We need a brushless gimbal motor with a hollow shaft for the catalogue. The buyers are small camera-gimbal builders, film rental workshops and university labs. They bolt one side to a gimbal arm and the other to the camera, and run it from their own three-phase driver on 24 V. Count on 1,500 a year. It's a middle-priced product: people compare prices, but they come back for smooth motion.

The load is a camera of up to 2.3 kg, balanced about the axis. It may hang below the motor, or stick out sideways with its centre 80 mm from the mounting face, and the picture mustn't wobble either way. We'll advertise 0.3 N m all day, 0.7 N m for ten seconds and 450 rpm lightly loaded, turning endlessly. It has to creep without notches, and swing freely by hand with the power off, because that's how people balance a camera. The driver must know the angle from the moment it's switched on, to within a degree, over SPI.

Keep it under 75 mm across, 30 mm from face to face and 260 g. Camera plates have four M3 holes on either a 25 mm or a 30 mm circle, so take both; the arms have four M3 on 44 mm. A capsule slip ring of 12 to 12.4 mm has to pass right through the middle. People use whatever screws they find, so a long one mustn't wreck anything inside. Leads get torn, so customers must be able to change them without a soldering iron. It works outdoors from -10 to 40 °C, in dust but not in rain.

---

**1. What the camera does to the motor**

The camera weighs 2.3 x 9.81 = 23 N. Hanging, it pulls the rotor off the base. Sticking out, it tilts the rotor: its centre is 94 mm from the middle of the bearings, which makes 2.1 N m. The steady 0.3 N m holds it 0.3 / 23 = 13 mm out of balance.

**2. No gears, and the magnets outside**

Swinging freely by hand rules out a reducer, so the motor drives directly and needs a large gap radius. With the magnets outside, a 68 mm body has its air gap at 31.2 mm radius. With the rotor inside, the 10 mm of teeth and yoke would lie around it. Even at the full 75 mm that leaves about 26 mm. With the same turns and current, torque goes with the radius, so it would give some 83%.

**3. Creeping without notches, yet reaching 450 rpm**

- The core has 24 slots against 22 poles, which gives 264 small cogging steps a turn; 12 slots and 14 poles would give 84 larger ones.
- It is 23 sheets of 0.35 mm M270-35A, 8.05 mm high. I estimate 38 µWb in a tooth; over 3 x 8.05 mm that is 1.6 T.
- Each tooth carries 120 turns of 0.224 mm wire, and eight coils in series make a phase. Torque per ampere of phase peak is 1.5 x 11 pole pairs x 960 turns x 0.949 x 38 µWb = 0.57 N m, or 0.33 per ampere in a lead. So 0.3 N m takes 0.91 A and 0.7 N m takes 2.1 A. The winding's header and its socket are 3 A parts, since 2 A ones would fall short.
- Connected in delta, 24 V / 0.381 V s = 63 rad/s, or 600 rpm unloaded. In star these coils would stop at 347 rpm. Fewer turns of thicker wire would cure that, but star needs a fourth joint; delta brings all six ends to three posts.
- Steady heat is 1.5 x 0.53² x 11.8 ohm = 5 W. Peak torque makes 27 W; ten seconds of it warms 29 g of copper by about 24 K.
- The turns are chosen for the hottest winding. At 155 °C, the limit of its class F wire, copper resists 1.53 times as much, and 0.7 N m needs 1.23 A x 11.8 ohm x 1.53 = 22 V. With 150 turns of 0.2 mm it would need 28 V.

**4. A thin ring that closes the field**

The 22 N35SH magnets sit in an S235 steel ring with a 1.35 mm wall. Aluminium there would leave the field without a return path. The ring is pressed on the cap's spigot with 0.06 mm of interference. Cooling by 30 K gives back 65.3 x 11.5e-6 x 30 = 0.02 mm, and the magnets are glued to both pieces. Teeth on the spigot space the magnets.

**5. A 2.1 N m tilt on a short shaft**

Two 6802 bearings (15 x 24 x 5 mm) stand 8 mm apart between centres. The front one carries 23 x 98 / 8 = about 280 N, against a static rating of 800 N or more. Using the whole 30 mm of height would widen them to 12 mm and cut that load by some 30%, for a taller, heavier motor. I keep 26 mm.

A wave washer pushes the outer rings apart with 150 N/mm x 0.6 mm = 90 N nominal. Rigid preload would turn hundredths of a millimetre into large changes of force; here 0.05 mm changes it by 7.5 N. The bearings' own play lowers it to an estimated 77 N, still well above the hanging 23 N.

For the spring to work, one outer ring must slide. The rear seat is 24.000 to 24.013 mm, while the front ring is pressed and bonded. Both inner rings are tight on the shaft, since the load turns round them.

**6. Cap and shaft in one**

A separate shaft would add a joint between camera and bearings. The cap and shaft are one piece of 6061-T6, with all fits turned in one chucking. The 12.5 mm bore passes the 12.4 mm slip ring and leaves a 1.25 mm wall under the bearings.

**7. Any screw, both camera plates**

The two camera patterns are turned 45 degrees apart; on one line their holes would overlap. All twelve M3 holes are blind: 4.5 mm of full thread, 6.2 mm deep, over a 0.8 mm floor. The overhung camera pulls a screw on the 25 mm circle with about 23 x 80 / 25 = 74 N.

**8. Reading the angle round an open bore**

A chip on the axis would block the slip ring. A ring magnet on the shaft's end is read from the side instead. The chip sees an estimated 70 mT radially but 19 mT round the circle; uncorrected, that reads up to asin(51/89) = 35 degrees wrong. Each motor's chip is therefore trimmed against a reference encoder, and the winding's zero is stored in it. The circlip beside the magnet is bronze, since steel would bend its field.

**9. Leads that can be torn off**

Both sockets lie in channels in the base's back, mouths outward, below the mounting face. The winding ends on a three-pin header held in the core's key. It plugs into the terminal board, so no loose wire has to be soldered when the motor goes together.

**Making 1,500 a year**

- Cap and base: 6061-T6, turned from bar, milled, tapped and anodised with the fits masked. Casting dies would still leave every fit to be turned.
- Flux ring and bearing spacer: turned from tube; the ring is nickel-plated.
- Laminations: 34,500 a year, enough to pay for a stamping die.
- Core insulation: 0.2 mm of epoxy powder, fused on.
- Rear cover: 6061-T6, milled from flat bar and anodised.
- Boards: 1 mm FR4, varnished except at the sockets.
- Bought: bearings, magnets, winding wire, wave washer, shim, circlip, header, sockets, screws, hot-surface label.

**Assembly and service**

1. Bond and coat the core, glue in the header, wind the coils, solder their ends to the posts and varnish.
2. Press the flux ring on the cap and glue in the magnets, north and south in turn. Stick the hot-surface label on the ring.
3. Press the front bearing into the base; glue on the wound core.
4. Press in the rotor on a guide sleeve that backs the front inner ring, so the balls take no pressing force.
5. From the back, fit spacer, wave washer, rear bearing, shim, circlip and sensor magnet.
6. Fit both boards, then the cover.
7. Trim the sensor and store its zero.

Leads simply unplug. A board comes out after the cover's four screws and its own two, but a loosened sensor board must be trimmed again. The core is glued to the base, so a burnt winding means a new stator.

**Check against the brief**

- Size: met, 68 mm across and 26 mm high.
- Mass: estimated at 215 g, to be weighed. A plain sum of the pieces comes nearer 235 g, still under 260 g.
- 0.3 and 0.7 N m, 450 rpm: to be tested; the sums above reach them at 24 V. With the winding at its hottest the peak leaves 2 V, which the driver and warm, weaker magnets may use up. Then the coils need fewer turns of thicker wire. On 12 V the coils would reach only about 0.58 N m, and less when warm.
- Camera weight: met, hanging and overhung.
- Wobble: to be tested. Estimated tilt is 0.02 degrees, but if a large moment reverses, the sliding ring's nominal play shows as 0.01 / 8 = 0.07 degrees, and about twice that at the limits of its fit. If the picture shows it, the rear seat needs a closer fit.
- Creeping without notches: to be tested.
- Endless turning: met, as no wire or stop ties the rotor to the base.
- Free by hand: no gears or brake hold it, but the drag of bearings and magnets is to be tested. An unbalanced camera drops when power goes; whether the gimbal can lock it is still to be asked of the buyer.
- Angle within a degree: known at switch-on, over SPI; accuracy to be tested. An off-centre magnet may use up an estimated 0.8 degrees. Before release the chip's own error must be added; past a degree, the magnet needs closer centring.
- Hole circles (four M3 each on 25, 30 and 44 mm), slip ring, long screws, leads: met.
- Heat and cold: to be tested. The warm winding's resistance raises the 5 W to 6 W; over 0.013 m² at 10 W/m²K that adds about 46 K, so some 86 °C on a 40 °C day. Bare metal that hot burns the hand that balances the camera, so the flux ring carries a hot-surface label, and the manual must have people let the motor cool before they balance. How hot the motor and its winding get is to be tested. The sensor socket, a JST SH, is rated only to 85 °C and must give way to a hotter-rated type.
- Dust: to be tested. Bearings are shielded, but the 0.5 mm running gap has no rubbing seal. If grit gets in, it needs a labyrinth.
- Cost: not costed. Parts and labour must be priced at 1,500 a year, against a target the buyer has yet to name.

The weakest spot is a hand leaning on the camera. At 80 mm, 100 N on top of the camera's weight brings the front bearing to about 123 x 98 / 8 = 1,500 N by the sum above, past its static rating, so it may dent the races. That stays open: even 12 mm apart, the front one would carry 123 x 102 / 12 = 1,050 N, so bearings with a higher static rating are needed.

design.py (build123d, millimetres) builds the pieces and their assembly, and ends with product, the parts list, where each made piece names the folder of its shop programs. Its other words: bodies: what moves as one, the first standing still; joins: how the copies of a body hold; joints: a tree, each at 0 in the pose drawn; flexible: thin and springy; cables: drawn only; order: each copy with the way it comes from, and how far; show: about six seconds of the product at work; stands: false if it is held, hung or bolted down; mounted: what a wall, door or bench holds; part_of: the larger machine; in_place: wound, tied or threaded where it sits; carries: the load of its use; yearly: how many are made in a year; spec: the ratings, loads, sizes and flows of such a product; drives: what moves each axis; tools: tool points with their payload; tolerances: datums, sizes and fits that matter, by piece.

FILE: design.py
"""150T: hollow-shaft brushless gimbal motor, 24 slots and 22 poles.

Heights count along the motor's axis, z, from the base's mounting face."""

import math

from build123d import *


# Outside
BODY_D = 68
HEIGHT = 26  # from face to face
BORE_D = 12.5  # takes a capsule slip ring of 12 to 12.4
LAND_D = 36.5
CONE_RISE = 4.5
CAP_H = 7
RING_H = 9.7
RUNNING_GAP = 0.5
RIM_H = 3.3
EDGE_R = 0.6
SEAM_BREAK = 0.1
BREAK = 0.2
LEAD_IN = 0.3
BACK_D = 56
BODY_R = BODY_D / 2
SEAM_Z = HEIGHT - CAP_H
RING_Z = SEAM_Z - RING_H
RIM_TOP = RING_Z - RUNNING_GAP
RIM_Z = RIM_TOP - RIM_H

# Mounting faces: ISO metric M3
M3, M3_PITCH, M3_SINK_D = 3, 0.5, 3.2
INNER_PCD, OUTER_PCD = 25, 30
PATTERN_HOLES = 4
PATTERN_TURN = 45
ROTOR_ANGLE = 24
MOUNT_PCD = 44
M3_THREAD, M3_TAPPED, M3_DEPTH = 4.5, 5.4, 6.2  # all twelve are blind: full thread, end of the bottoming tap's lead, flat floor

# Glued seats
BOND = 0.05  # glue line
GLUE_PLAY = 2 * BOND

# Stator
STATOR_D = 62
SLOTS = 24
SHEET_T, SHEETS = 0.35, 23
CORE_BORE_D = 42
ROOT_R, SHOE_R = 23, 29.7
TOOTH_W, SLOT_MOUTH = 3, 1.8
DIE_R = 0.25
KEY_W, KEY_H = 9.2, 1.6  # a forked key, which holds the winding's header
COAT_T, COAT_INNER_D, COAT_OUTER_D = 0.2, 44, 60.4
COIL_FROM, COIL_TO = 23.2, 29.4  # along the tooth
TURNS = 120  # on each tooth
COIL_BUILD_ROOT, COIL_BUILD_TIP = 1.05, 1.65  # of 0.224 wire
STACK_H = SHEETS * SHEET_T
SLOT_ANGLE = 360 / SLOTS

# Magnets and flux ring
POLES = 22
AIR_GAP = 0.4
MAGNET_W, MAGNET_H, MAGNET_T = 6.5, 8, 1.2
SPIGOT_H, SPIGOT_BORE_D, SPIGOT_PRESS = 1.5, 63, 0.06
COMB_H, COMB_PLAY = 1, 0.2  # teeth that space the magnets and take their torque
LABEL_W, LABEL_H, LABEL_T, LABEL_ANGLE = 8, 8, 0.1, 21  # hot-surface label on the ring
MAGNET_R = STATOR_D / 2 + AIR_GAP
RING_BORE_D = 2 * (MAGNET_R + MAGNET_T + BOND)
SPIGOT_D = RING_BORE_D + SPIGOT_PRESS
STACK_TOP = SEAM_Z - SPIGOT_H
STACK_Z = STACK_TOP - STACK_H
COMB_Z = STACK_TOP - COMB_H

# Bearings, ISO 15 size 6802, shielded, clearance C3, back to back; both inner rings are tight on the shaft, as the load turns round them
SHAFT_D, BEARING_D, BEARING_W = 15, 24, 5
INNER_RING_D, SHIELD_BORE_D = 17.9, 18.3
ABUTMENT_D, ABUTMENT_H = 17.5, 0.5
SHOULDER_D = 22
SPACER_BORE_D, SPACER_H = 15.1, 3  # between the inner rings
BEARING_PRESS, SLIDE = 0.01, 0.01  # on the diameter
JOURNAL_D = SHAFT_D + BEARING_PRESS  # k5 to m5
HOUSING_D = BEARING_D - BEARING_PRESS  # M7; more would pinch the thin ring
SLIDING_D = BEARING_D + SLIDE  # H6, greased; the rear outer ring slides before the wave washer
JOURNAL_FIT, HOUSING_FIT, SLIDING_FIT = (0.001, 0.015), (-0.021, 0), (0, 0.013)  # their ISO 286 limits, from the bearing's sizes
SEAT_RA = 0.8

# Preload: a wave washer between the base's shoulder and the rear outer ring; it holds within a tenth from -20 to 80 C, and the overhung camera doesn't lift it
WAVE_BORE_D, WAVE_D, WAVE_T, WAVES = 20, 23.6, 0.5, 3
WAVE_FREE_H, WAVE_H, WAVE_RATE = 1.5, 0.9, 150  # free, fitted, N/mm
PRELOAD_N = round(WAVE_RATE * (WAVE_FREE_H - WAVE_H))

# Circlip DIN 471 15 x 1, over a shim that is picked to leave it no end play
CLIP_T, CLIP_GROOVE_D, CLIP_GROOVE_W = 1, 14.3, 1.1
CLIP_BACK, CLIP_LUG_H, CLIP_LUG_W, CLIP_GAP, CLIP_HOLE_D = 2.2, 3.6, 3.4, 3.3, 1.7
SHIM_T = 0.5

# Inside of the cap
HUB_T, CAP_HUB_D = 7, 36  # leaves a floor under the load's M3 holes
ROOF_H, ROOF_D, SKIRT_H = 4.2, 45, 1.6  # hollow under the cone
CORNER_R = 1.5  # in the milled hollow
SHAFT_END_Z, SHAFT_END_D = 0.5, 14.96  # centres the sensor magnet
HUB_Z = HEIGHT - HUB_T
FRONT_BEARING_Z = HUB_Z - ABUTMENT_H - BEARING_W
SPACER_Z = FRONT_BEARING_Z - SPACER_H
SHOULDER_Z = SPACER_Z + WAVE_H
REAR_BEARING_Z = SPACER_Z - BEARING_W
SHIM_Z = REAR_BEARING_Z - SHIM_T
CLIP_Z = SHIM_Z - CLIP_T
CLIP_GROOVE_TOP = CLIP_Z + CLIP_GROOVE_W

# Inside of the base
TUBE_D, HUB_GROOVE_D, GROOVE_Z = 27.6, 38.6, 8.2
LEDGE_D = 43.6  # the stack's seat
STEP_D, STEP_Z = 48.6, 7  # the floor over the mounting holes
FLOOR_Z, FLOOR_R, RIM_BORE_D = 6.2, 0.5, 65
MAGNET_ROOM_D, REAR_LEAD_IN = 25, 1
RELIEF_W, RELIEF_DEEP = 1, 0.25  # at the hub's foot
KEY_PLAY = 0.2
CHANNEL_W, CHANNEL_Z = 16.3, 5.2  # its walls locate the board
VIA_ROOM_W, VIA_ROOM_TO, VIA_ROOM_DEEP, VIA_ROOM_R = 7.5, 23, 0.2, 2.5  # keeps the boards' live copper off the base
SENSOR_ANGLE, PHASE_ANGLE = 135, 225
WINDOW_W, WINDOW_L = 2.6, 7.8  # for the winding's socket
BAY_ANGLES = (SENSOR_ANGLE, PHASE_ANGLE)
TUBE_TOP = FRONT_BEARING_Z + BEARING_W
HUB_D = CORE_BORE_D - GLUE_PLAY
GROOVE_MID_R = (TUBE_D + HUB_GROOVE_D) / 4

# Angle sensor and boards
SENSOR_MAGNET_D, SENSOR_MAGNET_H = 23, 2.5
SENSOR_MAGNET_FIT = 0.02  # plus or minus on its bore, after plating: the brittle ring slips on and the shaft's end centres it
FIELD_RADIAL, FIELD_ROUND = 70, 19  # mT at the chip, whose bias trim evens them out
BOARD_FROM, BOARD_TO, BOARD_W, BOARD_T, BOARD_CORNER_R = 12, 28, 16, 1, 1
BOARD_SCREW_X, BOARD_SCREW_Y = 16.2, 5.4
SENSOR_SOCKET = (4.25, 8, 2.9, 6, 1)  # JST SH: depth, width, height, ways, pitch
PHASE_SOCKET = (6.1, 8.25, 2, 3, 1.5)  # Molex Pico-Lock: depth, width, height, ways, pitch
SOCKET_WALL, CONTACT_W, SOCKET_SETBACK = 0.4, 0.25, 0.7
M2, M2_PITCH, M2_CLEAR_D, M2_SINK_D = 2, 0.4, 2.2, 4.5  # ISO metric M2, ISO 10642 head
BOARD_SCREW_L, COVER_SCREW_L = 4, 6
SOCKET_X = BOARD_TO - SOCKET_SETBACK
SENSOR_MAGNET_Z = CLIP_Z - SENSOR_MAGNET_H

# Rear cover: a wing lies in a rebate over each board, and two tabs on it shut the channel on both sides of the socket
COVER_D, COVER_Z, COVER_T, COVER_PLAY = 38, 0.2, 1.8, 0.2
COVER_HOLE_D, COVER_RECESS_D, COVER_SKIN_T, COVER_PCD = 15.6, 24.5, 0.9, 31
WING_W, WING_ROOT_R, WING_TIP_R = 18.4, 2.5, 1.5
TAB_FROM, TAB_TO, TAB_GAP = 23.9, 25.3, 0.15  # behind the sockets' solder tabs
SOCKET_ROOM_FROM, SOCKET_ROOM_R = 20.5, 2.5  # over the taller socket
COVER_SEAT_Z = COVER_Z + COVER_T
TAB_W = CHANNEL_W - 2 * TAB_GAP
TAB_TOP = CHANNEL_Z - BOARD_T - TAB_GAP - COVER_Z
TAB_NOTCHES = [socket[1] + 2 * TAB_GAP for socket in (SENSOR_SOCKET, PHASE_SOCKET)]

# The winding's plug: a 2 mm pin header in the stack's key, and its socket on the terminal board
PIN_X, PIN_PITCH, PIN_W, PIN_HOLE_D = 19.4, 2, 0.5, 0.8
PIN_OUT, POST_H, MATING_GAP = 3.7, 2.8, 0.5  # the ends that plug in, and those that the wire is wrapped on
STRIP_H, STRIP_DEEP, STRIP_MOUTH_W, STRIP_LEG_L = 4, 3.7, 0.75, 2  # the socket, which ends short of the stack, its legs cropped
HEADER_Z = CHANNEL_Z + STRIP_H + MATING_GAP
HEADER_H = STACK_TOP - HEADER_Z
FORK_X = PIN_X + PIN_PITCH / 2 + BOND

# Winding AaAabBbBCcCcaAaABbBbcCcC, in delta: each phase is two opposite groups of four coils in series
PHASES, GROUP = 3, 4
PHASE_OHMS, SUPPLY_VOLTS = 11.8, 24
RATED_TORQUE, PEAK_TORQUE = 0.3, 0.7  # N m
PAYLOAD_KG, OVERHANG = 2.3, 80  # a camera balanced about the axis, and its distance from the land
WIRE_D = 0.25  # over the enamel
HOP_R, LANE_R, LANE_STEP = 22.1, 21.3, 0.3  # wires over the front of the yoke, laced and varnished
TAP_ANGLE = 2.5
FIRST_TOOTH = PHASE_ANGLE - GROUP * SLOT_ANGLE
TAP_Z = STACK_TOP + COAT_T + COIL_BUILD_ROOT / 2
HEADER_L = PHASES * PIN_PITCH
FORK_W = HEADER_L + GLUE_PLAY

UP = (Align.CENTER, Align.CENTER, Align.MIN)
DOWN = (Align.CENTER, Align.CENTER, Align.MAX)


def polar(radius, angle):
    return radius * math.cos(math.radians(angle)), radius * math.sin(math.radians(angle))


def turned(point, angle):
    c, s = polar(1, angle)
    return point[0] * c - point[1] * s, point[0] * s + point[1] * c


def corners(sketch, *points):
    """The sketch's vertices at the given places."""
    return [min(sketch.vertices(), key=lambda v: math.dist((v.X, v.Y), p)) for p in points]


def pattern(pcd, first=0):
    return [polar(pcd / 2, first + k * 360 / PATTERN_HOLES) for k in range(PATTERN_HOLES)]


ROTOR_HOLES = pattern(INNER_PCD) + pattern(OUTER_PCD, PATTERN_TURN)
MOUNT_HOLES = pattern(MOUNT_PCD)
COVER_HOLES = pattern(COVER_PCD)
BOARD_HOLES = [(BOARD_SCREW_X, side * BOARD_SCREW_Y) for side in (-1, 1)]
BASE_BOARD_HOLES = [turned(hole, angle) for angle in BAY_ANGLES for hole in BOARD_HOLES]
PINS = [(PIN_X, k * PIN_PITCH) for k in (-1, 0, 1)]
BAYS = [Rot(0, 0, angle) for angle in BAY_ANGLES]


def make_rotor_cap():
    """Conical cap and hollow shaft in one."""
    edge = (BODY_R, HEIGHT - CONE_RISE)
    with BuildPart() as cap:
        with BuildSketch(Plane.XZ) as section:
            with BuildLine():
                Polyline(
                    (BORE_D / 2, SHAFT_END_Z), (SHAFT_END_D / 2, SHAFT_END_Z),
                    (SHAFT_END_D / 2, CLIP_Z), (CLIP_GROOVE_D / 2, CLIP_Z), (CLIP_GROOVE_D / 2, CLIP_GROOVE_TOP),
                    (SHAFT_END_D / 2, CLIP_GROOVE_TOP), (JOURNAL_D / 2, REAR_BEARING_Z),
                    (JOURNAL_D / 2, TUBE_TOP), (ABUTMENT_D / 2, TUBE_TOP), (ABUTMENT_D / 2, HUB_Z),
                    (CAP_HUB_D / 2, HUB_Z), (CAP_HUB_D / 2, HUB_Z + ROOF_H), (ROOF_D / 2, HUB_Z + ROOF_H),
                    (SPIGOT_BORE_D / 2, SEAM_Z + SKIRT_H), (SPIGOT_BORE_D / 2, COMB_Z),
                    (SPIGOT_D / 2, COMB_Z), (SPIGOT_D / 2, SEAM_Z), (BODY_R, SEAM_Z),
                    edge, (LAND_D / 2, HEIGHT), (BORE_D / 2, HEIGHT), close=True)
            make_face()
            fillet(corners(section, edge), EDGE_R)
            fillet(corners(section, (CAP_HUB_D / 2, HUB_Z + ROOF_H), (SPIGOT_BORE_D / 2, SEAM_Z + SKIRT_H)), CORNER_R)
            chamfer(corners(section, (SHAFT_END_D / 2, SHAFT_END_Z), (SPIGOT_D / 2, COMB_Z)), LEAD_IN)
            chamfer(corners(section, (BORE_D / 2, SHAFT_END_Z)), BREAK)
            chamfer(corners(section, (BODY_R, SEAM_Z), (BORE_D / 2, HEIGHT)), SEAM_BREAK)
        revolve(axis=Axis.Z)
        with BuildSketch(Plane.XY.offset(COMB_Z)):  # a notch for each magnet
            with PolarLocations(MAGNET_R, POLES):
                Rectangle(4 * MAGNET_T, MAGNET_W + COMB_PLAY)
        extrude(amount=COMB_H, mode=Mode.SUBTRACT)
        with Locations(Plane.XY.offset(HEIGHT)), Locations(*ROTOR_HOLES):
            CounterSinkHole(M3 / 2, M3_SINK_D / 2, M3_TAPPED, 90)
            Hole((M3 - M3_PITCH) / 2, M3_DEPTH)
    return cap.part


def make_flux_ring():
    with BuildPart() as ring:
        with BuildSketch(Plane.XZ) as section:
            with Locations((RING_BORE_D / 2, 0)):
                Rectangle(BODY_R - RING_BORE_D / 2, RING_H, align=(Align.MIN, Align.MIN))
            chamfer(corners(section, (RING_BORE_D / 2, RING_H)), LEAD_IN)
            chamfer(corners(section, (BODY_R, RING_H), (BODY_R, 0), (RING_BORE_D / 2, 0)), SEAM_BREAK)
        revolve(axis=Axis.Z)
    return ring.part


def make_magnet():
    with BuildPart() as magnet:
        with BuildSketch():
            Circle(MAGNET_R + MAGNET_T)
            Circle(MAGNET_R, mode=Mode.SUBTRACT)
            Rectangle(BODY_R, MAGNET_W, align=(Align.MIN, Align.CENTER), mode=Mode.INTERSECT)
        extrude(amount=MAGNET_H)
    return magnet.part


def make_warning_label():
    """Bent round the flux ring, on its glue; drawn without its print."""
    with BuildPart() as label:
        with BuildSketch():
            Circle(BODY_R + BOND + LABEL_T)
            Circle(BODY_R + BOND, mode=Mode.SUBTRACT)
            Rectangle(BODY_D, LABEL_W, align=(Align.MIN, Align.CENTER), mode=Mode.INTERSECT)
        extrude(amount=LABEL_H)
    return label.part


def cover_sketch(grow=0.0, reach=BACK_D / 2):
    """The cover's disc and its two wings, grown all round."""
    radius, wide = COVER_D / 2 + grow, WING_W + 2 * grow
    with BuildSketch(mode=Mode.PRIVATE) as outline:
        with Locations(*BAYS):
            Rectangle(2 * reach, wide, align=(Align.MIN, Align.CENTER))
        Circle(reach + grow, mode=Mode.INTERSECT)
        Circle(radius)
        by_radius = outline.vertices().group_by(lambda v: round(math.hypot(v.X, v.Y), 2))
        fillet(by_radius[-1], WING_TIP_R + grow)
        if grow < WING_ROOT_R:
            roots = [turned((math.sqrt(radius**2 - (wide / 2)**2), side * wide / 2), angle) for angle in BAY_ANGLES for side in (-1, 1)]
            fillet(corners(outline, *roots), WING_ROOT_R - grow)
    return outline.sketch


def make_base():
    """Back plate, stator hub and bearing tube in one."""
    recess_r = (COVER_D + COVER_PLAY) / 2
    with BuildPart() as base:
        with BuildSketch(Plane.XZ) as section:
            with BuildLine():
                Polyline(
                    (recess_r, 0), (BACK_D / 2, 0), (BODY_R, RIM_Z), (BODY_R, RIM_TOP),
                    (RIM_BORE_D / 2, RIM_TOP), (RIM_BORE_D / 2, FLOOR_Z), (STEP_D / 2, FLOOR_Z), (STEP_D / 2, STEP_Z), (LEDGE_D / 2, STEP_Z),
                    (LEDGE_D / 2, STACK_Z), (HUB_D / 2 - RELIEF_DEEP, STACK_Z),
                    (HUB_D / 2 - RELIEF_DEEP, STACK_Z + RELIEF_W), (HUB_D / 2, STACK_Z + RELIEF_W), (HUB_D / 2, STACK_TOP),
                    (HUB_GROOVE_D / 2, STACK_TOP), (HUB_GROOVE_D / 2, GROOVE_Z),
                    (TUBE_D / 2, GROOVE_Z), (TUBE_D / 2, TUBE_TOP), (HOUSING_D / 2, TUBE_TOP),
                    (HOUSING_D / 2, FRONT_BEARING_Z), (SHOULDER_D / 2, FRONT_BEARING_Z),
                    (SHOULDER_D / 2, SHOULDER_Z), (SLIDING_D / 2, SHOULDER_Z),
                    (SLIDING_D / 2, REAR_BEARING_Z), (MAGNET_ROOM_D / 2, REAR_BEARING_Z - REAR_LEAD_IN),
                    (MAGNET_ROOM_D / 2, COVER_SEAT_Z), (recess_r, COVER_SEAT_Z), close=True)
            make_face()
            fillet(corners(section, (BODY_R, RIM_Z)), EDGE_R)
            fillet(corners(section, (LEDGE_D / 2, STEP_Z), (STEP_D / 2, FLOOR_Z), (RIM_BORE_D / 2, FLOOR_Z)), FLOOR_R)
            chamfer(corners(section, (HUB_D / 2, STACK_TOP), (HOUSING_D / 2, TUBE_TOP), (TUBE_D / 2, TUBE_TOP), (recess_r, 0)), LEAD_IN)
            chamfer(corners(section, (BODY_R, RIM_TOP)), SEAM_BREAK)
        revolve(axis=Axis.Z)
        with BuildSketch(Plane.XY.offset(STACK_Z).rotated((0, 0, PHASE_ANGLE))):  # keyway for the stack and its header
            with Locations((GROOVE_MID_R, 0)):
                Rectangle(KEY_W, KEY_W + KEY_PLAY, align=(Align.MIN, Align.CENTER))
        extrude(amount=STACK_H, mode=Mode.SUBTRACT)
        with BuildSketch():  # a channel for each board and its socket
            with Locations(*BAYS):
                Rectangle(BODY_D, CHANNEL_W, align=(Align.MIN, Align.CENTER))
        extrude(amount=CHANNEL_Z, mode=Mode.SUBTRACT)
        extrude(cover_sketch(COVER_PLAY / 2, BODY_D), amount=COVER_SEAT_Z, dir=(0, 0, 1), mode=Mode.SUBTRACT)  # rebates for the cover's wings
        with BuildSketch(Plane.XY.offset(CHANNEL_Z)):
            with Locations(*BAYS):
                RectangleRounded(VIA_ROOM_TO, VIA_ROOM_W, VIA_ROOM_R, align=(Align.MIN, Align.CENTER))
        extrude(amount=VIA_ROOM_DEEP, mode=Mode.SUBTRACT)
        with BuildSketch():
            with Locations(Rot(0, 0, PHASE_ANGLE) * Pos(PIN_X, 0)):
                SlotOverall(WINDOW_L, WINDOW_W, rotation=90)
            with Locations(*COVER_HOLES, *BASE_BOARD_HOLES):
                Circle(M2 / 2)
        extrude(amount=STACK_Z, mode=Mode.SUBTRACT)
        with Locations(*[Location((x, y, 0), (180, 0, 0)) for x, y in MOUNT_HOLES]):
            CounterSinkHole(M3 / 2, M3_SINK_D / 2, M3_TAPPED, 90)
            Hole((M3 - M3_PITCH) / 2, M3_DEPTH)
    return base.part


def slot_outline(inset=0.0):
    """One slot about +x, open past the rim; inset is what a coat takes from its walls."""
    half, mouth = SLOT_ANGLE / 2, SLOT_MOUTH / 2 - inset
    flank, shoe = TOOTH_W / 2 + inset, SHOE_R - inset
    c, s = polar(1, half)
    side = [turned((ROOT_R + inset, flank), -half), turned((shoe, flank), -half), ((shoe - mouth * s) / c, -mouth), (STATOR_D / 2 + 2 * DIE_R, -mouth)]
    return side + [(x, -y) for x, y in reversed(side)]


def core_sketch():
    with BuildSketch(mode=Mode.PRIVATE) as slot:
        Polygon(*slot_outline(), align=None)
        fillet(slot.vertices(), DIE_R)
    with BuildSketch(mode=Mode.PRIVATE) as core:
        Circle(STATOR_D / 2)
        with PolarLocations(0, SLOTS, SLOT_ANGLE / 2):
            add(slot.sketch, mode=Mode.SUBTRACT)
        Circle(CORE_BORE_D / 2, mode=Mode.SUBTRACT)
        with Locations((CORE_BORE_D / 2, 0)):
            RectangleRounded(2 * KEY_H, KEY_W, DIE_R)
        RectangleRounded(2 * FORK_X, FORK_W, DIE_R, mode=Mode.SUBTRACT)
        fillet(corners(core, *[(CORE_BORE_D / 2 - KEY_H, side * FORK_W / 2) for side in (-1, 1)]), DIE_R)
    return core.sketch


def make_lamination():
    with BuildPart() as lamination:
        extrude(core_sketch(), amount=SHEET_T)
    return lamination.part


def make_core_insulation():
    """Epoxy fused on the stack; bore, seat and tooth tips stay bare."""
    with BuildPart() as coat:
        with BuildSketch(Plane.XY.offset(-COAT_T)):
            Circle(COAT_OUTER_D / 2)
            Circle(COAT_INNER_D / 2, mode=Mode.SUBTRACT)
            with PolarLocations(0, SLOTS, SLOT_ANGLE / 2):
                Polygon(*slot_outline(COAT_T), align=None, mode=Mode.SUBTRACT)
        extrude(amount=STACK_H + 2 * COAT_T)
        extrude(core_sketch(), amount=STACK_H, mode=Mode.SUBTRACT)
    return coat.part


def make_coil():
    """The winding of one tooth, about +x, built up toward the tip where the slot is wider."""
    # Its turns are drawn as one solid
    wide, high = TOOTH_W + 2 * COAT_T, STACK_H + 2 * COAT_T
    with BuildPart() as coil:
        for x, build in ((COIL_FROM, COIL_BUILD_ROOT), (COIL_TO, COIL_BUILD_TIP)):
            with BuildSketch(Plane.YZ.offset(x)):
                RectangleRounded(wide + 2 * build, high + 2 * build, build + COAT_T)
        loft(ruled=True)
        with BuildSketch(Plane.YZ):
            Rectangle(wide, high)
        extrude(amount=BODY_R, mode=Mode.SUBTRACT)
    return coil.part


def make_winding_header():
    """Three square pins in two bars; z = 0 is the face toward the socket."""
    with BuildPart() as header:  # bars and pins are one solid
        for z in (0, HEADER_H - PIN_PITCH):
            with BuildSketch(Plane.XY.offset(z)) as bar:
                Rectangle(PIN_PITCH, HEADER_L)
                chamfer(bar.vertices(), LEAD_IN)
            extrude(amount=PIN_PITCH)
        with BuildSketch(Plane.XY.offset(-PIN_OUT)):
            with GridLocations(0, PIN_PITCH, 1, PHASES):
                Rectangle(PIN_W, PIN_W)
        extrude(amount=PIN_OUT + HEADER_H + POST_H)
    return header.part


def make_winding_socket():
    with BuildPart() as strip:  # strip and legs are one solid, without the contact springs
        Box(PIN_PITCH, HEADER_L, STRIP_H, align=UP)
        with GridLocations(0, PIN_PITCH, 1, PHASES):
            Box(CONTACT_W, PIN_W, STRIP_LEG_L, align=DOWN)
        for wide, deep, taper in ((STRIP_MOUTH_W, STRIP_DEEP, 0), (STRIP_MOUTH_W + 2 * LEAD_IN, LEAD_IN, 45)):
            with BuildSketch(Plane.XY.offset(STRIP_H)):
                with GridLocations(0, PIN_PITCH, 1, PHASES):
                    Rectangle(wide, wide)
            extrude(amount=-deep, taper=taper, mode=Mode.SUBTRACT)
    return strip.part


def plain_ring(bore, outside, high, edge=0.0):
    with BuildPart() as ring:
        Cylinder(outside / 2, high, align=UP)
        Cylinder(bore / 2, high, align=UP, mode=Mode.SUBTRACT)
        if edge:
            chamfer(ring.edges().filter_by(GeomType.CIRCLE), edge)
    return ring.part


def make_bearing_inner_ring():
    return plain_ring(SHAFT_D, INNER_RING_D, BEARING_W, BREAK)


def make_bearing_outer_ring():
    return plain_ring(SHIELD_BORE_D, BEARING_D, BEARING_W, LEAD_IN)  # one solid with its balls, cage and shields


def make_bearing_spacer():
    return plain_ring(SPACER_BORE_D, ABUTMENT_D, SPACER_H, BREAK)


def make_wave_washer():
    """As fitted, its lower crests on z = 0."""
    swing, step = (WAVE_H - WAVE_T) / 2, 10
    rims = [Edge.make_spline([(*polar(d / 2, a), swing + polar(swing, WAVES * a)[0]) for a in range(0, 360, step)], periodic=True) for d in (WAVE_BORE_D, WAVE_D)]
    with BuildPart() as washer:
        extrude(Face.make_surface_from_curves(*rims), amount=WAVE_T, dir=(0, 0, 1))
    return washer.part


def make_shim():
    return plain_ring(SHAFT_D, ABUTMENT_D, SHIM_T)


def make_circlip():
    inner, across = CLIP_GROOVE_D / 2, (CLIP_GAP + CLIP_LUG_W) / 2
    down = math.sqrt((inner + CLIP_LUG_H - CLIP_HOLE_D)**2 - across**2)
    with BuildPart() as clip:
        with BuildSketch() as flat:
            with Locations((0, 0.2 * CLIP_BACK)):  # the ring thins toward its lugs
                Circle(inner + 0.8 * CLIP_BACK)
            with Locations((-across, -0.6 * inner), (across, -0.6 * inner)):
                Rectangle(CLIP_LUG_W, inner + CLIP_LUG_H, align=(Align.CENTER, Align.MAX))
            Circle(inner + CLIP_LUG_H, mode=Mode.INTERSECT)
            Circle(inner, mode=Mode.SUBTRACT)
            Rectangle(CLIP_GAP, inner + 2 * CLIP_LUG_H, align=(Align.CENTER, Align.MAX), mode=Mode.SUBTRACT)
            fillet(flat.vertices(), LEAD_IN)
            with Locations((-across, -down), (across, -down)):
                Circle(CLIP_HOLE_D / 2, mode=Mode.SUBTRACT)
        extrude(amount=CLIP_T)
    return clip.part


def make_sensor_magnet():
    return plain_ring(SHAFT_D, SENSOR_MAGNET_D, SENSOR_MAGNET_H, BREAK)


def board(pin_holes=()):
    """The outline that both boards share; x counts from the motor's axis."""
    with BuildPart() as plate:
        with BuildSketch():
            with Locations(((BOARD_FROM + BOARD_TO) / 2, 0)):
                RectangleRounded(BOARD_TO - BOARD_FROM, BOARD_W, BOARD_CORNER_R)
            with Locations(*BOARD_HOLES):
                Circle(M2_CLEAR_D / 2, mode=Mode.SUBTRACT)
            for hole in pin_holes:
                with Locations(hole):
                    Circle(PIN_HOLE_D / 2, mode=Mode.SUBTRACT)
        extrude(amount=BOARD_T)
    return plate.part


def make_sensor_board():
    return board()


def make_terminal_board():
    return board(PINS)


def socket(depth, wide, high, ways, pitch):
    """A side-entry socket, its mouth at x = 0; the contacts lie high in the mouth, which keys the plug."""
    mouth = 0.7 * depth  # shell and contacts are one solid, without latch and solder tails
    with BuildPart() as shell:
        Box(depth, wide, high, align=(Align.MAX, Align.CENTER, Align.MIN))
        with BuildSketch(Plane.YZ):
            with Locations((0, high / 2)):
                Rectangle(wide - 4 * SOCKET_WALL, high - 2 * SOCKET_WALL)
            with Locations((0, 0.6 * high)), GridLocations(pitch, 0, ways, 1):
                Rectangle(CONTACT_W, 2 * CONTACT_W, mode=Mode.SUBTRACT)
        extrude(amount=-mouth, mode=Mode.SUBTRACT)
    return shell.part


def make_sensor_socket():
    return socket(*SENSOR_SOCKET)


def make_phase_socket():
    return socket(*PHASE_SOCKET)


def make_rear_cover():
    with BuildPart() as cover:
        extrude(cover_sketch(), amount=COVER_T, dir=(0, 0, 1))
        Cylinder(COVER_HOLE_D / 2, COVER_T, align=UP, mode=Mode.SUBTRACT)
        chamfer(cover.faces().sort_by(Axis.Z)[0].edges(), BREAK)
        with BuildSketch(Plane.XY.offset(COVER_T)):
            for bay, notch in zip(BAYS, TAB_NOTCHES):
                with Locations(bay * Pos((TAB_FROM + TAB_TO) / 2, 0)):
                    Rectangle(TAB_TO - TAB_FROM, TAB_W)
                    Rectangle(TAB_TO - TAB_FROM, notch, mode=Mode.SUBTRACT)
        extrude(amount=TAB_TOP - COVER_T)
        with BuildSketch(Plane.XY.offset(COVER_SKIN_T)):  # room for the sensor's magnet and socket
            Circle(COVER_RECESS_D / 2)
            with Locations(BAYS[0] * Pos(SOCKET_ROOM_FROM, 0)):
                RectangleRounded(BOARD_TO - BOARD_FROM, TAB_NOTCHES[0], SOCKET_ROOM_R, align=(Align.MIN, Align.CENTER))
        extrude(amount=COVER_T - COVER_SKIN_T, mode=Mode.SUBTRACT)
        with Locations(*[Location((x, y, 0), (180, 0, 0)) for x, y in COVER_HOLES]):
            CounterSinkHole(M2_CLEAR_D / 2, M2_SINK_D / 2, COVER_T, 90)
    return cover.part


def make_board_screw():
    head_d, head_h = 4, 1.6  # ISO 7045 M2
    with BuildPart() as screw:
        Cylinder(head_d / 2, head_h, align=UP)
        fillet(screw.edges().sort_by(Axis.Z)[-1], head_h / 2)
        Cylinder(M2 / 2, BOARD_SCREW_L, align=DOWN)
        chamfer(screw.edges().sort_by(Axis.Z)[0], BREAK)
        with BuildSketch(Plane.XY.offset(head_h)):  # cross recess
            Rectangle(head_d / 2, head_d / 8)
            Rectangle(head_d / 8, head_d / 2)
        extrude(amount=-head_h / 2, mode=Mode.SUBTRACT)
    return screw.part


def make_cover_screw():
    key, head_h = 1.3, (M2_SINK_D - M2) / 2  # ISO 10642 M2
    with BuildPart() as screw:
        Cone(M2 / 2, M2_SINK_D / 2, head_h, align=DOWN)
        Cylinder(M2 / 2, COVER_SCREW_L, align=DOWN)
        chamfer(screw.edges().sort_by(Axis.Z)[0], BREAK)
        with BuildSketch():
            RegularPolygon(key / 2, 6, major_radius=False)
        extrude(amount=-0.7 * head_h, mode=Mode.SUBTRACT)
    return screw.part


# The motor stands on edge, its axis along y and its land toward -y.
STATOR = Location((0, HEIGHT, BODY_R), (90, 0, 0))
ROTOR = STATOR * Rot(0, 0, ROTOR_ANGLE)
FLIP = Rot(180, 0, 0)
FRONT, BACK = [0, -1, 0], [0, 1, 0]
LABEL_SIDE = [polar(1, ROTOR_ANGLE + LABEL_ANGLE)[0], 0, polar(1, ROTOR_ANGLE + LABEL_ANGLE)[1]]
CORE = STATOR * Rot(0, 0, PHASE_ANGLE)
SENSOR_BAY, PHASE_BAY = (STATOR * bay * Pos(0, 0, CHANNEL_Z) * FLIP for bay in BAYS)

if __name__ == "__main__":
    lamination, coil, magnet = make_lamination(), make_coil(), make_magnet()
    inner_ring, outer_ring = make_bearing_inner_ring(), make_bearing_outer_ring()
    board_screw, cover_screw = make_board_screw(), make_cover_screw()
    assembly = Compound(children=[
        STATOR * make_base(),  # Base-1
        *[CORE * Pos(0, 0, STACK_Z + k * SHEET_T) * lamination for k in range(SHEETS)],  # Lamination
        CORE * Pos(0, 0, STACK_Z) * make_core_insulation(),  # Core insulation-1
        *[STATOR * Rot(0, 0, FIRST_TOOTH + k * SLOT_ANGLE) * Pos(0, 0, STACK_Z + STACK_H / 2) * coil for k in range(SLOTS)],  # Coil
        CORE * Pos(PIN_X, 0, HEADER_Z) * make_winding_header(),  # Winding header-1
        *[STATOR * Pos(0, 0, z) * outer_ring for z in (FRONT_BEARING_Z, REAR_BEARING_Z)],  # Bearing outer ring
        *[ROTOR * Pos(0, 0, z) * inner_ring for z in (FRONT_BEARING_Z, REAR_BEARING_Z)],  # Bearing inner ring
        ROTOR * Pos(0, 0, SPACER_Z) * make_bearing_spacer(),  # Bearing spacer-1
        STATOR * Pos(0, 0, SPACER_Z) * make_wave_washer(),  # Wave washer-1
        ROTOR * make_rotor_cap(),  # Rotor cap-1
        ROTOR * Pos(0, 0, RING_Z) * make_flux_ring(),  # Flux ring-1
        ROTOR * Rot(0, 0, LABEL_ANGLE) * Pos(0, 0, RING_Z + (RING_H - LABEL_H) / 2) * make_warning_label(),  # Warning label-1
        *[ROTOR * Rot(0, 0, k * 360 / POLES) * Pos(0, 0, STACK_TOP - MAGNET_H) * magnet for k in range(POLES)],  # Magnet
        ROTOR * Pos(0, 0, SHIM_Z) * make_shim(),  # Shim-1
        ROTOR * Pos(0, 0, CLIP_Z) * make_circlip(),  # Circlip-1
        ROTOR * Pos(0, 0, SENSOR_MAGNET_Z) * make_sensor_magnet(),  # Sensor magnet-1
        SENSOR_BAY * make_sensor_board(),  # Sensor board-1
        SENSOR_BAY * Pos(SOCKET_X, 0, BOARD_T) * make_sensor_socket(),  # Sensor socket-1
        PHASE_BAY * make_terminal_board(),  # Terminal board-1
        PHASE_BAY * Pos(SOCKET_X, 0, BOARD_T) * make_phase_socket(),  # Phase socket-1
        CORE * Pos(PIN_X, 0, CHANNEL_Z) * make_winding_socket(),  # Winding socket-1
        *[bay * Pos(*hole, BOARD_T) * board_screw for bay in (SENSOR_BAY, PHASE_BAY) for hole in BOARD_HOLES],  # Board screw
        STATOR * Pos(0, 0, COVER_Z) * make_rear_cover(),  # Rear cover-1
        *[STATOR * Pos(*hole, COVER_Z) * FLIP * cover_screw for hole in COVER_HOLES],  # Cover screw
    ])


def copies(name, count):
    return [f"{name}-{k + 1}" for k in range(count)]


def threads(places, d, pitch, z0, z1):
    return [{"male": False, "d": d, "pitch": pitch, "from": [x, y, z0], "to": [x, y, z1]} for x, y in places]


def bearing_seat(drawn, nominal, fit, z):
    """A seat's limits, counted from its size as drawn; z is the foot of its bearing."""
    return {"at": [drawn / 2, 0, z + BEARING_W / 2], "size": [round(nominal + limit - drawn, 3) for limit in fit], "ra": SEAT_RA}


def on_axis(z):
    return list((STATOR * Pos(0, 0, z)).position)


def wire(*stations):
    """A wire on the stator; a station is radius, angle, z and a heading (outward, round, forward)."""
    through = []
    for radius, angle, z, heading in stations:
        frame = STATOR * Rot(0, 0, angle) * Pos(radius, 0, z)
        through.append(["stator", list(frame.position), list(((frame * Pos(*heading)).position - frame.position).normalized())])
    return {"d": WIRE_D, "finish": "copper", "through": through}


INWARD, OUTWARD, ROUND = (-1, 0, 0), (1, 0, 0), (0, 1, 0)


def coil_start(tooth):
    return FIRST_TOOTH + tooth * SLOT_ANGLE - TAP_ANGLE


def coil_end(tooth):
    return FIRST_TOOTH + tooth * SLOT_ANGLE + TAP_ANGLE


def hop(tooth):
    """From one coil to its neighbour."""
    a, b = coil_end(tooth), coil_start(tooth + 1)
    return wire((COIL_FROM, a, TAP_Z, INWARD), (HOP_R, (a + b) / 2, TAP_Z, ROUND), (COIL_FROM, b, TAP_Z, OUTWARD))


def lane(a, b, z):
    """Stations over the yoke, from just past angle a to just short of b."""
    way, steps = math.copysign(1, b - a), 4
    turn = way * SLOT_ANGLE / 3
    return [(LANE_R, a + turn + k * (b - a - 2 * turn) / steps, z, (0, way, 0)) for k in range(steps + 1)]


def jumper(phase):
    """From a phase's first group of coils to the opposite one."""
    a, b = coil_end((phase + 1) * GROUP - 1), coil_start(phase * GROUP + SLOTS // 2)
    return wire((COIL_FROM, a, TAP_Z, INWARD), *lane(a, b, TAP_Z + (phase - 1) * LANE_STEP), (COIL_FROM, b, TAP_Z, OUTWARD))


def lead(a, pin, level):
    """From a coil at angle a, the short way round and above the jumpers, to a post of the header."""
    x, y = PINS[pin]
    sweep = (PHASE_ANGLE + math.degrees(math.atan2(y, x)) - a + 180) % 360 - 180
    z = TAP_Z + (PHASES + level) * LANE_STEP
    stations = lane(a, a + sweep, z) if abs(sweep) > SLOT_ANGLE else []
    return wire((COIL_FROM, a, TAP_Z, INWARD), *stations, (math.hypot(x, y) + PIN_W / 2, a + sweep, z, INWARD))


def start_lead(phase):
    return lead(coil_start(phase * GROUP), phase, 0)


def end_lead(phase):
    """Each phase ends on the post at which the one before it starts."""
    return lead(coil_end((phase + 1) * GROUP - 1 + SLOTS // 2), phase - 1, max(phase, 1))


LAMINATIONS, COILS, MAGNETS = copies("Lamination", SHEETS), copies("Coil", SLOTS), copies("Magnet", POLES)
BASE_THREADS = threads(MOUNT_HOLES, M3, M3_PITCH, 0, M3_THREAD) + threads(COVER_HOLES, M2, M2_PITCH, COVER_SEAT_Z, GROOVE_Z) + threads(BASE_BOARD_HOLES, M2, M2_PITCH, CHANNEL_Z, GROOVE_Z)
CAP_THREADS = threads(ROTOR_HOLES, M3, M3_PITCH, HEIGHT, HEIGHT - M3_THREAD)
ANODISED = "#4a4d50 anodised aluminium"
PAYLOAD_N = round(9.81 * PAYLOAD_KG)

product = {
    "name": "150T brushless gimbal motor",
    "yearly": 1500,
    "pieces": {
        "Rotor cap": {"folder": "rotor_cap", "material": "aluminium 6061-T6", "finish": ANODISED, "threads": CAP_THREADS},
        "Flux ring": {"folder": "flux_ring", "material": "mild steel S235", "finish": "#55585e polished nickel"},  # black nickel
        "Base": {"folder": "base", "material": "aluminium 6061-T6", "finish": ANODISED, "threads": BASE_THREADS},
        "Lamination": {"folder": "lamination", "material": "electrical steel M270-35A", "finish": "steel"},
        "Bearing spacer": {"folder": "bearing_spacer", "material": "aluminium 6061-T6", "finish": "aluminium"},
        "Rear cover": {"folder": "rear_cover", "material": "aluminium 6061-T6", "finish": ANODISED},
        "Sensor board": {"folder": "sensor_board", "material": "FR4", "finish": "green"},
        "Terminal board": {"folder": "terminal_board", "material": "FR4", "finish": "green"},
        "Core insulation": {"bought": "epoxy resin insulating powder, class F, fused on 0.2 thick", "material": "epoxy resin", "finish": "#dcd8d0 plastic", "grams": 1.7},
        "Coil": {"bought": f"enamelled copper winding wire 0.224 mm, class F, 3.4 m ({TURNS} turns, 1.5 ohm)", "material": "copper", "finish": "copper", "grams": 1.2},
        "Winding header": {"bought": "pin header 1x3, 2 mm pitch, board stacker with two bars, 14.3 long, 3 A", "material": "polyamide and gilt brass", "finish": "black plastic", "grams": 0.15},
        "Winding socket": {"bought": "pin header, female 1x3, 2 mm pitch, 4 mm high, 3 A", "material": "polyester and gilt phosphor bronze", "finish": "black plastic", "grams": 0.07},
        "Magnet": {"bought": "arc magnet R32.6 x 6.5 x 8 x 1.2, neodymium N35SH, magnetised radially", "material": "neodymium magnet", "finish": "nickel", "grams": 0.47},
        "Warning label": {"bought": f"hot-surface label ISO 7010 W017, {LABEL_W} x {LABEL_H}, self-adhesive polyester film, for 120 C", "material": "polyester", "finish": "#f2c200 plastic", "grams": 0.01},
        "Sensor magnet": {"bought": f"ring magnet 23 x 15 x 2.5, magnetised across, neodymium N35SH, bore ground to +-{SENSOR_MAGNET_FIT}", "material": "neodymium magnet", "finish": "nickel", "grams": 4.4},
        "Bearing outer ring": {"bought": "BEARING 6802", "grams": 4.8},
        "Bearing inner ring": {"bought": "BEARING 6802", "grams": 2.2},
        "Wave washer": {"bought": f"wave spring washer for bearing 6802, {WAVE_D} x {WAVE_BORE_D} x {WAVE_T}, {WAVE_FREE_H} high free, {PRELOAD_N} N at {WAVE_H}", "material": "spring steel", "finish": "bright steel", "grams": 0.48, "flexible": True},
        "Shim": {"bought": "shim ring 15 x 17.5 x 0.5, brass", "material": "brass", "finish": "brass", "grams": 0.27},
        # Bronze, as a steel one would bend the field of the magnet that lies on it.
        "Circlip": {"bought": "shaft circlip DIN 471 15 x 1, groove 14.3 x 1.1, bronze CuSn8", "material": "phosphor bronze", "finish": "bronze", "grams": 0.8, "flexible": True},
        "Sensor socket": {"bought": "JST SM06B-SRSS-TB socket, 6 ways, 1 A", "material": "polyamide and tinned copper alloy", "finish": "#e8e2d0 plastic", "grams": 0.12},
        "Phase socket": {"bought": "Molex Pico-Lock 504050-0391 socket, 3 ways, 3 A", "material": "polyamide and gilt copper alloy", "finish": "black plastic", "grams": 0.15},
        # All eight screws go in with a drop of low-strength thread-locker.
        "Board screw": {"bought": f"ISO7045 M2x{BOARD_SCREW_L}", "finish": "stainless steel"},
        "Cover screw": {"bought": f"ISO10642 M2x{COVER_SCREW_L}", "finish": "stainless steel"},
    },
    "bodies": {
        "stator": ["Base-1"],
        "rotor": ["Rotor cap-1", "Flux ring-1", "Warning label-1", *MAGNETS, *copies("Bearing inner ring", 2), "Bearing spacer-1", "Shim-1", "Circlip-1", "Sensor magnet-1"],
    },
    "joins": [
        *[[a, b, "glue"] for a, b in zip(LAMINATIONS, LAMINATIONS[1:])],
        *[[sheet, "Base-1", "glue"] for sheet in LAMINATIONS[math.ceil(RELIEF_W / SHEET_T):]],
        *[["Core insulation-1", sheet, "glue"] for sheet in LAMINATIONS],
        *[[coil, "Core insulation-1", "tie"] for coil in COILS],  # wound tight, then varnished
        *[["Winding header-1", sheet, "glue"] for sheet in (LAMINATIONS[2], LAMINATIONS[-3])],  # both bars, in the key's fork
        ["Bearing outer ring-1", "Base-1", "press"],  # with retaining compound, as the warm aluminium gives the fit back
        *[[ring, "Rotor cap-1", "press"] for ring in copies("Bearing inner ring", 2)],
        ["Circlip-1", "Rotor cap-1", "snap"],
        ["Flux ring-1", "Rotor cap-1", "press"],
        ["Warning label-1", "Flux ring-1", "glue"],
        *[[magnet, seat, "glue"] for magnet in MAGNETS for seat in ("Flux ring-1", "Rotor cap-1")],  # they also lock the ring to the cap in the cold
        ["Sensor magnet-1", "Rotor cap-1", "glue"],  # at any angle, since the chip stores the zero
        ["Sensor socket-1", "Sensor board-1", "solder"],
        ["Phase socket-1", "Terminal board-1", "solder"],
        ["Winding socket-1", "Terminal board-1", "solder"],
    ],
    "tolerances": {
        "Rotor cap": {"features": [
            bearing_seat(JOURNAL_D, SHAFT_D, JOURNAL_FIT, FRONT_BEARING_Z),
            {"at": [SPIGOT_D / 2, 0, SEAM_Z - SPIGOT_H / 2], "size": "js7"}]},
        "Flux ring": {"features": [{"at": [RING_BORE_D / 2, 0, RING_H / 2], "size": "JS7"}]},  # the mean of two diameters, as the ring is thin
        "Base": {"features": [
            bearing_seat(HOUSING_D, BEARING_D, HOUSING_FIT, FRONT_BEARING_Z),
            bearing_seat(SLIDING_D, BEARING_D, SLIDING_FIT, REAR_BEARING_Z)]},
    },
    "joints": [{"name": "rotor", "type": "hinge", "on": "stator", "moves": "rotor", "at": on_axis(FRONT_BEARING_Z), "axis": FRONT}],
    # Direct drive, 0.33 N m/A in the leads: 0.91 A and 5 W steady, 2.1 A for ten seconds at standstill. At 24 V it makes 600 rpm unloaded and 440 at rated torque.
    "drives": [{"joint": "rotor", "by": ["Lamination-12", "Magnet-1"], "rated": RATED_TORQUE, "peak": PEAK_TORQUE, "speed": 2700, "brake": False}],
    "tools": [{"on": "Rotor cap-1", "at": on_axis(HEIGHT), "payload_kg": PAYLOAD_KG}],
    "carries": [{"on": ["Rotor cap-1"], "newtons": PAYLOAD_N}],
    # Phases U, V, W: from the gimbal's driver, a 12 to 24 V bridge, 0.91 A steady and 2.1 A peak, through the phase socket (3 A), the terminal board
    #   and the winding's socket and header (3 A). Eight coils in series lie between each two posts: 960 turns and 11.8 ohm a phase, 7.9 ohm between leads.
    # Sensor rail: 3.3 V, 15 mA from the same driver, with its four SPI lines, through the sensor socket to the MA710 on the sensor board.
    # The motor has no brake, fan or stop button; the driver limits its current and stops it. The driver's leads end at the two sockets.
    "cables": [
        *[start_lead(phase) for phase in range(PHASES)],
        *[hop(tooth) for tooth in range(SLOTS) if (tooth + 1) % GROUP],
        *[jumper(phase) for phase in range(PHASES)],
        *[end_lead(phase) for phase in range(PHASES)],
    ],
    "order": [
        {"group": "wound stator", "steps": [
            {"put": LAMINATIONS[:1]},
            *[{"put": [sheet], "from": FRONT, "travel": 10} for sheet in LAMINATIONS[1:]],
            {"put": ["Core insulation-1"], "in_place": "poured"},  # the hot stack is dipped in fluidised powder
            {"put": ["Winding header-1"], "from": FRONT, "travel": 20},
            {"put": COILS, "in_place": "wound"}]},  # the winder wraps the six wire ends on the posts, where they are soldered, so no lead hangs loose
        {"group": "bell", "steps": [
            {"put": ["Rotor cap-1"]},
            {"put": ["Flux ring-1"], "from": BACK, "travel": 30},
            {"put": MAGNETS, "from": BACK, "travel": 30},
            {"put": ["Warning label-1"], "from": LABEL_SIDE, "travel": 10}]},
        {"group": "sensor", "steps": [{"put": ["Sensor board-1"]}, {"put": ["Sensor socket-1"], "from": BACK, "travel": 10}]},
        {"group": "terminals", "steps": [{"put": ["Terminal board-1"]}, {"put": ["Phase socket-1"], "from": BACK, "travel": 10}, {"put": ["Winding socket-1"], "from": FRONT, "travel": 10}]},
        {"put": ["Base-1"]},
        {"put": ["Bearing outer ring-1", "Bearing inner ring-1"], "from": FRONT, "travel": 15},
        {"put": ["@wound stator"], "from": FRONT, "travel": 20},
        {"put": ["@bell"], "from": FRONT, "travel": 30},  # on a guide sleeve that backs the front inner ring, so that the balls take no pressing force
        *[{"put": [name], "from": BACK, "travel": 20} for name in ("Bearing spacer-1", "Wave washer-1")],
        {"put": ["Bearing outer ring-2", "Bearing inner ring-2"], "from": BACK, "travel": 20},  # by its inner ring, down to the spacer, which sets the washer's height
        *[{"put": [name], "from": BACK, "travel": 15} for name in ("Shim-1", "Circlip-1", "Sensor magnet-1", "@terminals", "@sensor")],
        {"put": copies("Board screw", 4), "from": BACK, "travel": 15},
        {"put": ["Rear cover-1"], "from": BACK, "travel": 10},
        {"put": copies("Cover screw", 4), "from": BACK, "travel": 15},
        # Last, through the two sockets: the chip's bias is trimmed against a reference encoder, and the winding's zero is stored in it.
    ],
    "show": [{"move": {"rotor": 60}, "seconds": 1}, {"move": {"rotor": -60}, "seconds": 1.5}, {"move": {"rotor": 0}, "seconds": 0.8}, {"move": {"rotor": 360}, "seconds": 3, "steady": True}],
    "stands": False,
    "mounted": ["Base-1"],
    "part_of": "camera gimbal",
    "spec": {
        "size": [BODY_D, HEIGHT, BODY_D],
        "grams": 215,
        "volts": SUPPLY_VOLTS,
        "loads": [
            {"on": "Rotor cap-1", "newtons": PAYLOAD_N, "way": FRONT},  # hanging, as a pan motor
            {"on": "Rotor cap-1", "newtons": PAYLOAD_N, "way": [0, 0, -1], "at": on_axis(HEIGHT + OVERHANG)},  # overhung, as a roll motor
            {"joint": "rotor", "newton_metres": PEAK_TORQUE},
        ],
        "mates": [["Rotor cap-1", f"PCD {INNER_PCD}"], ["Rotor cap-1", f"PCD {OUTER_PCD}"], ["Base-1", f"PCD {MOUNT_PCD}"]],
    },
}
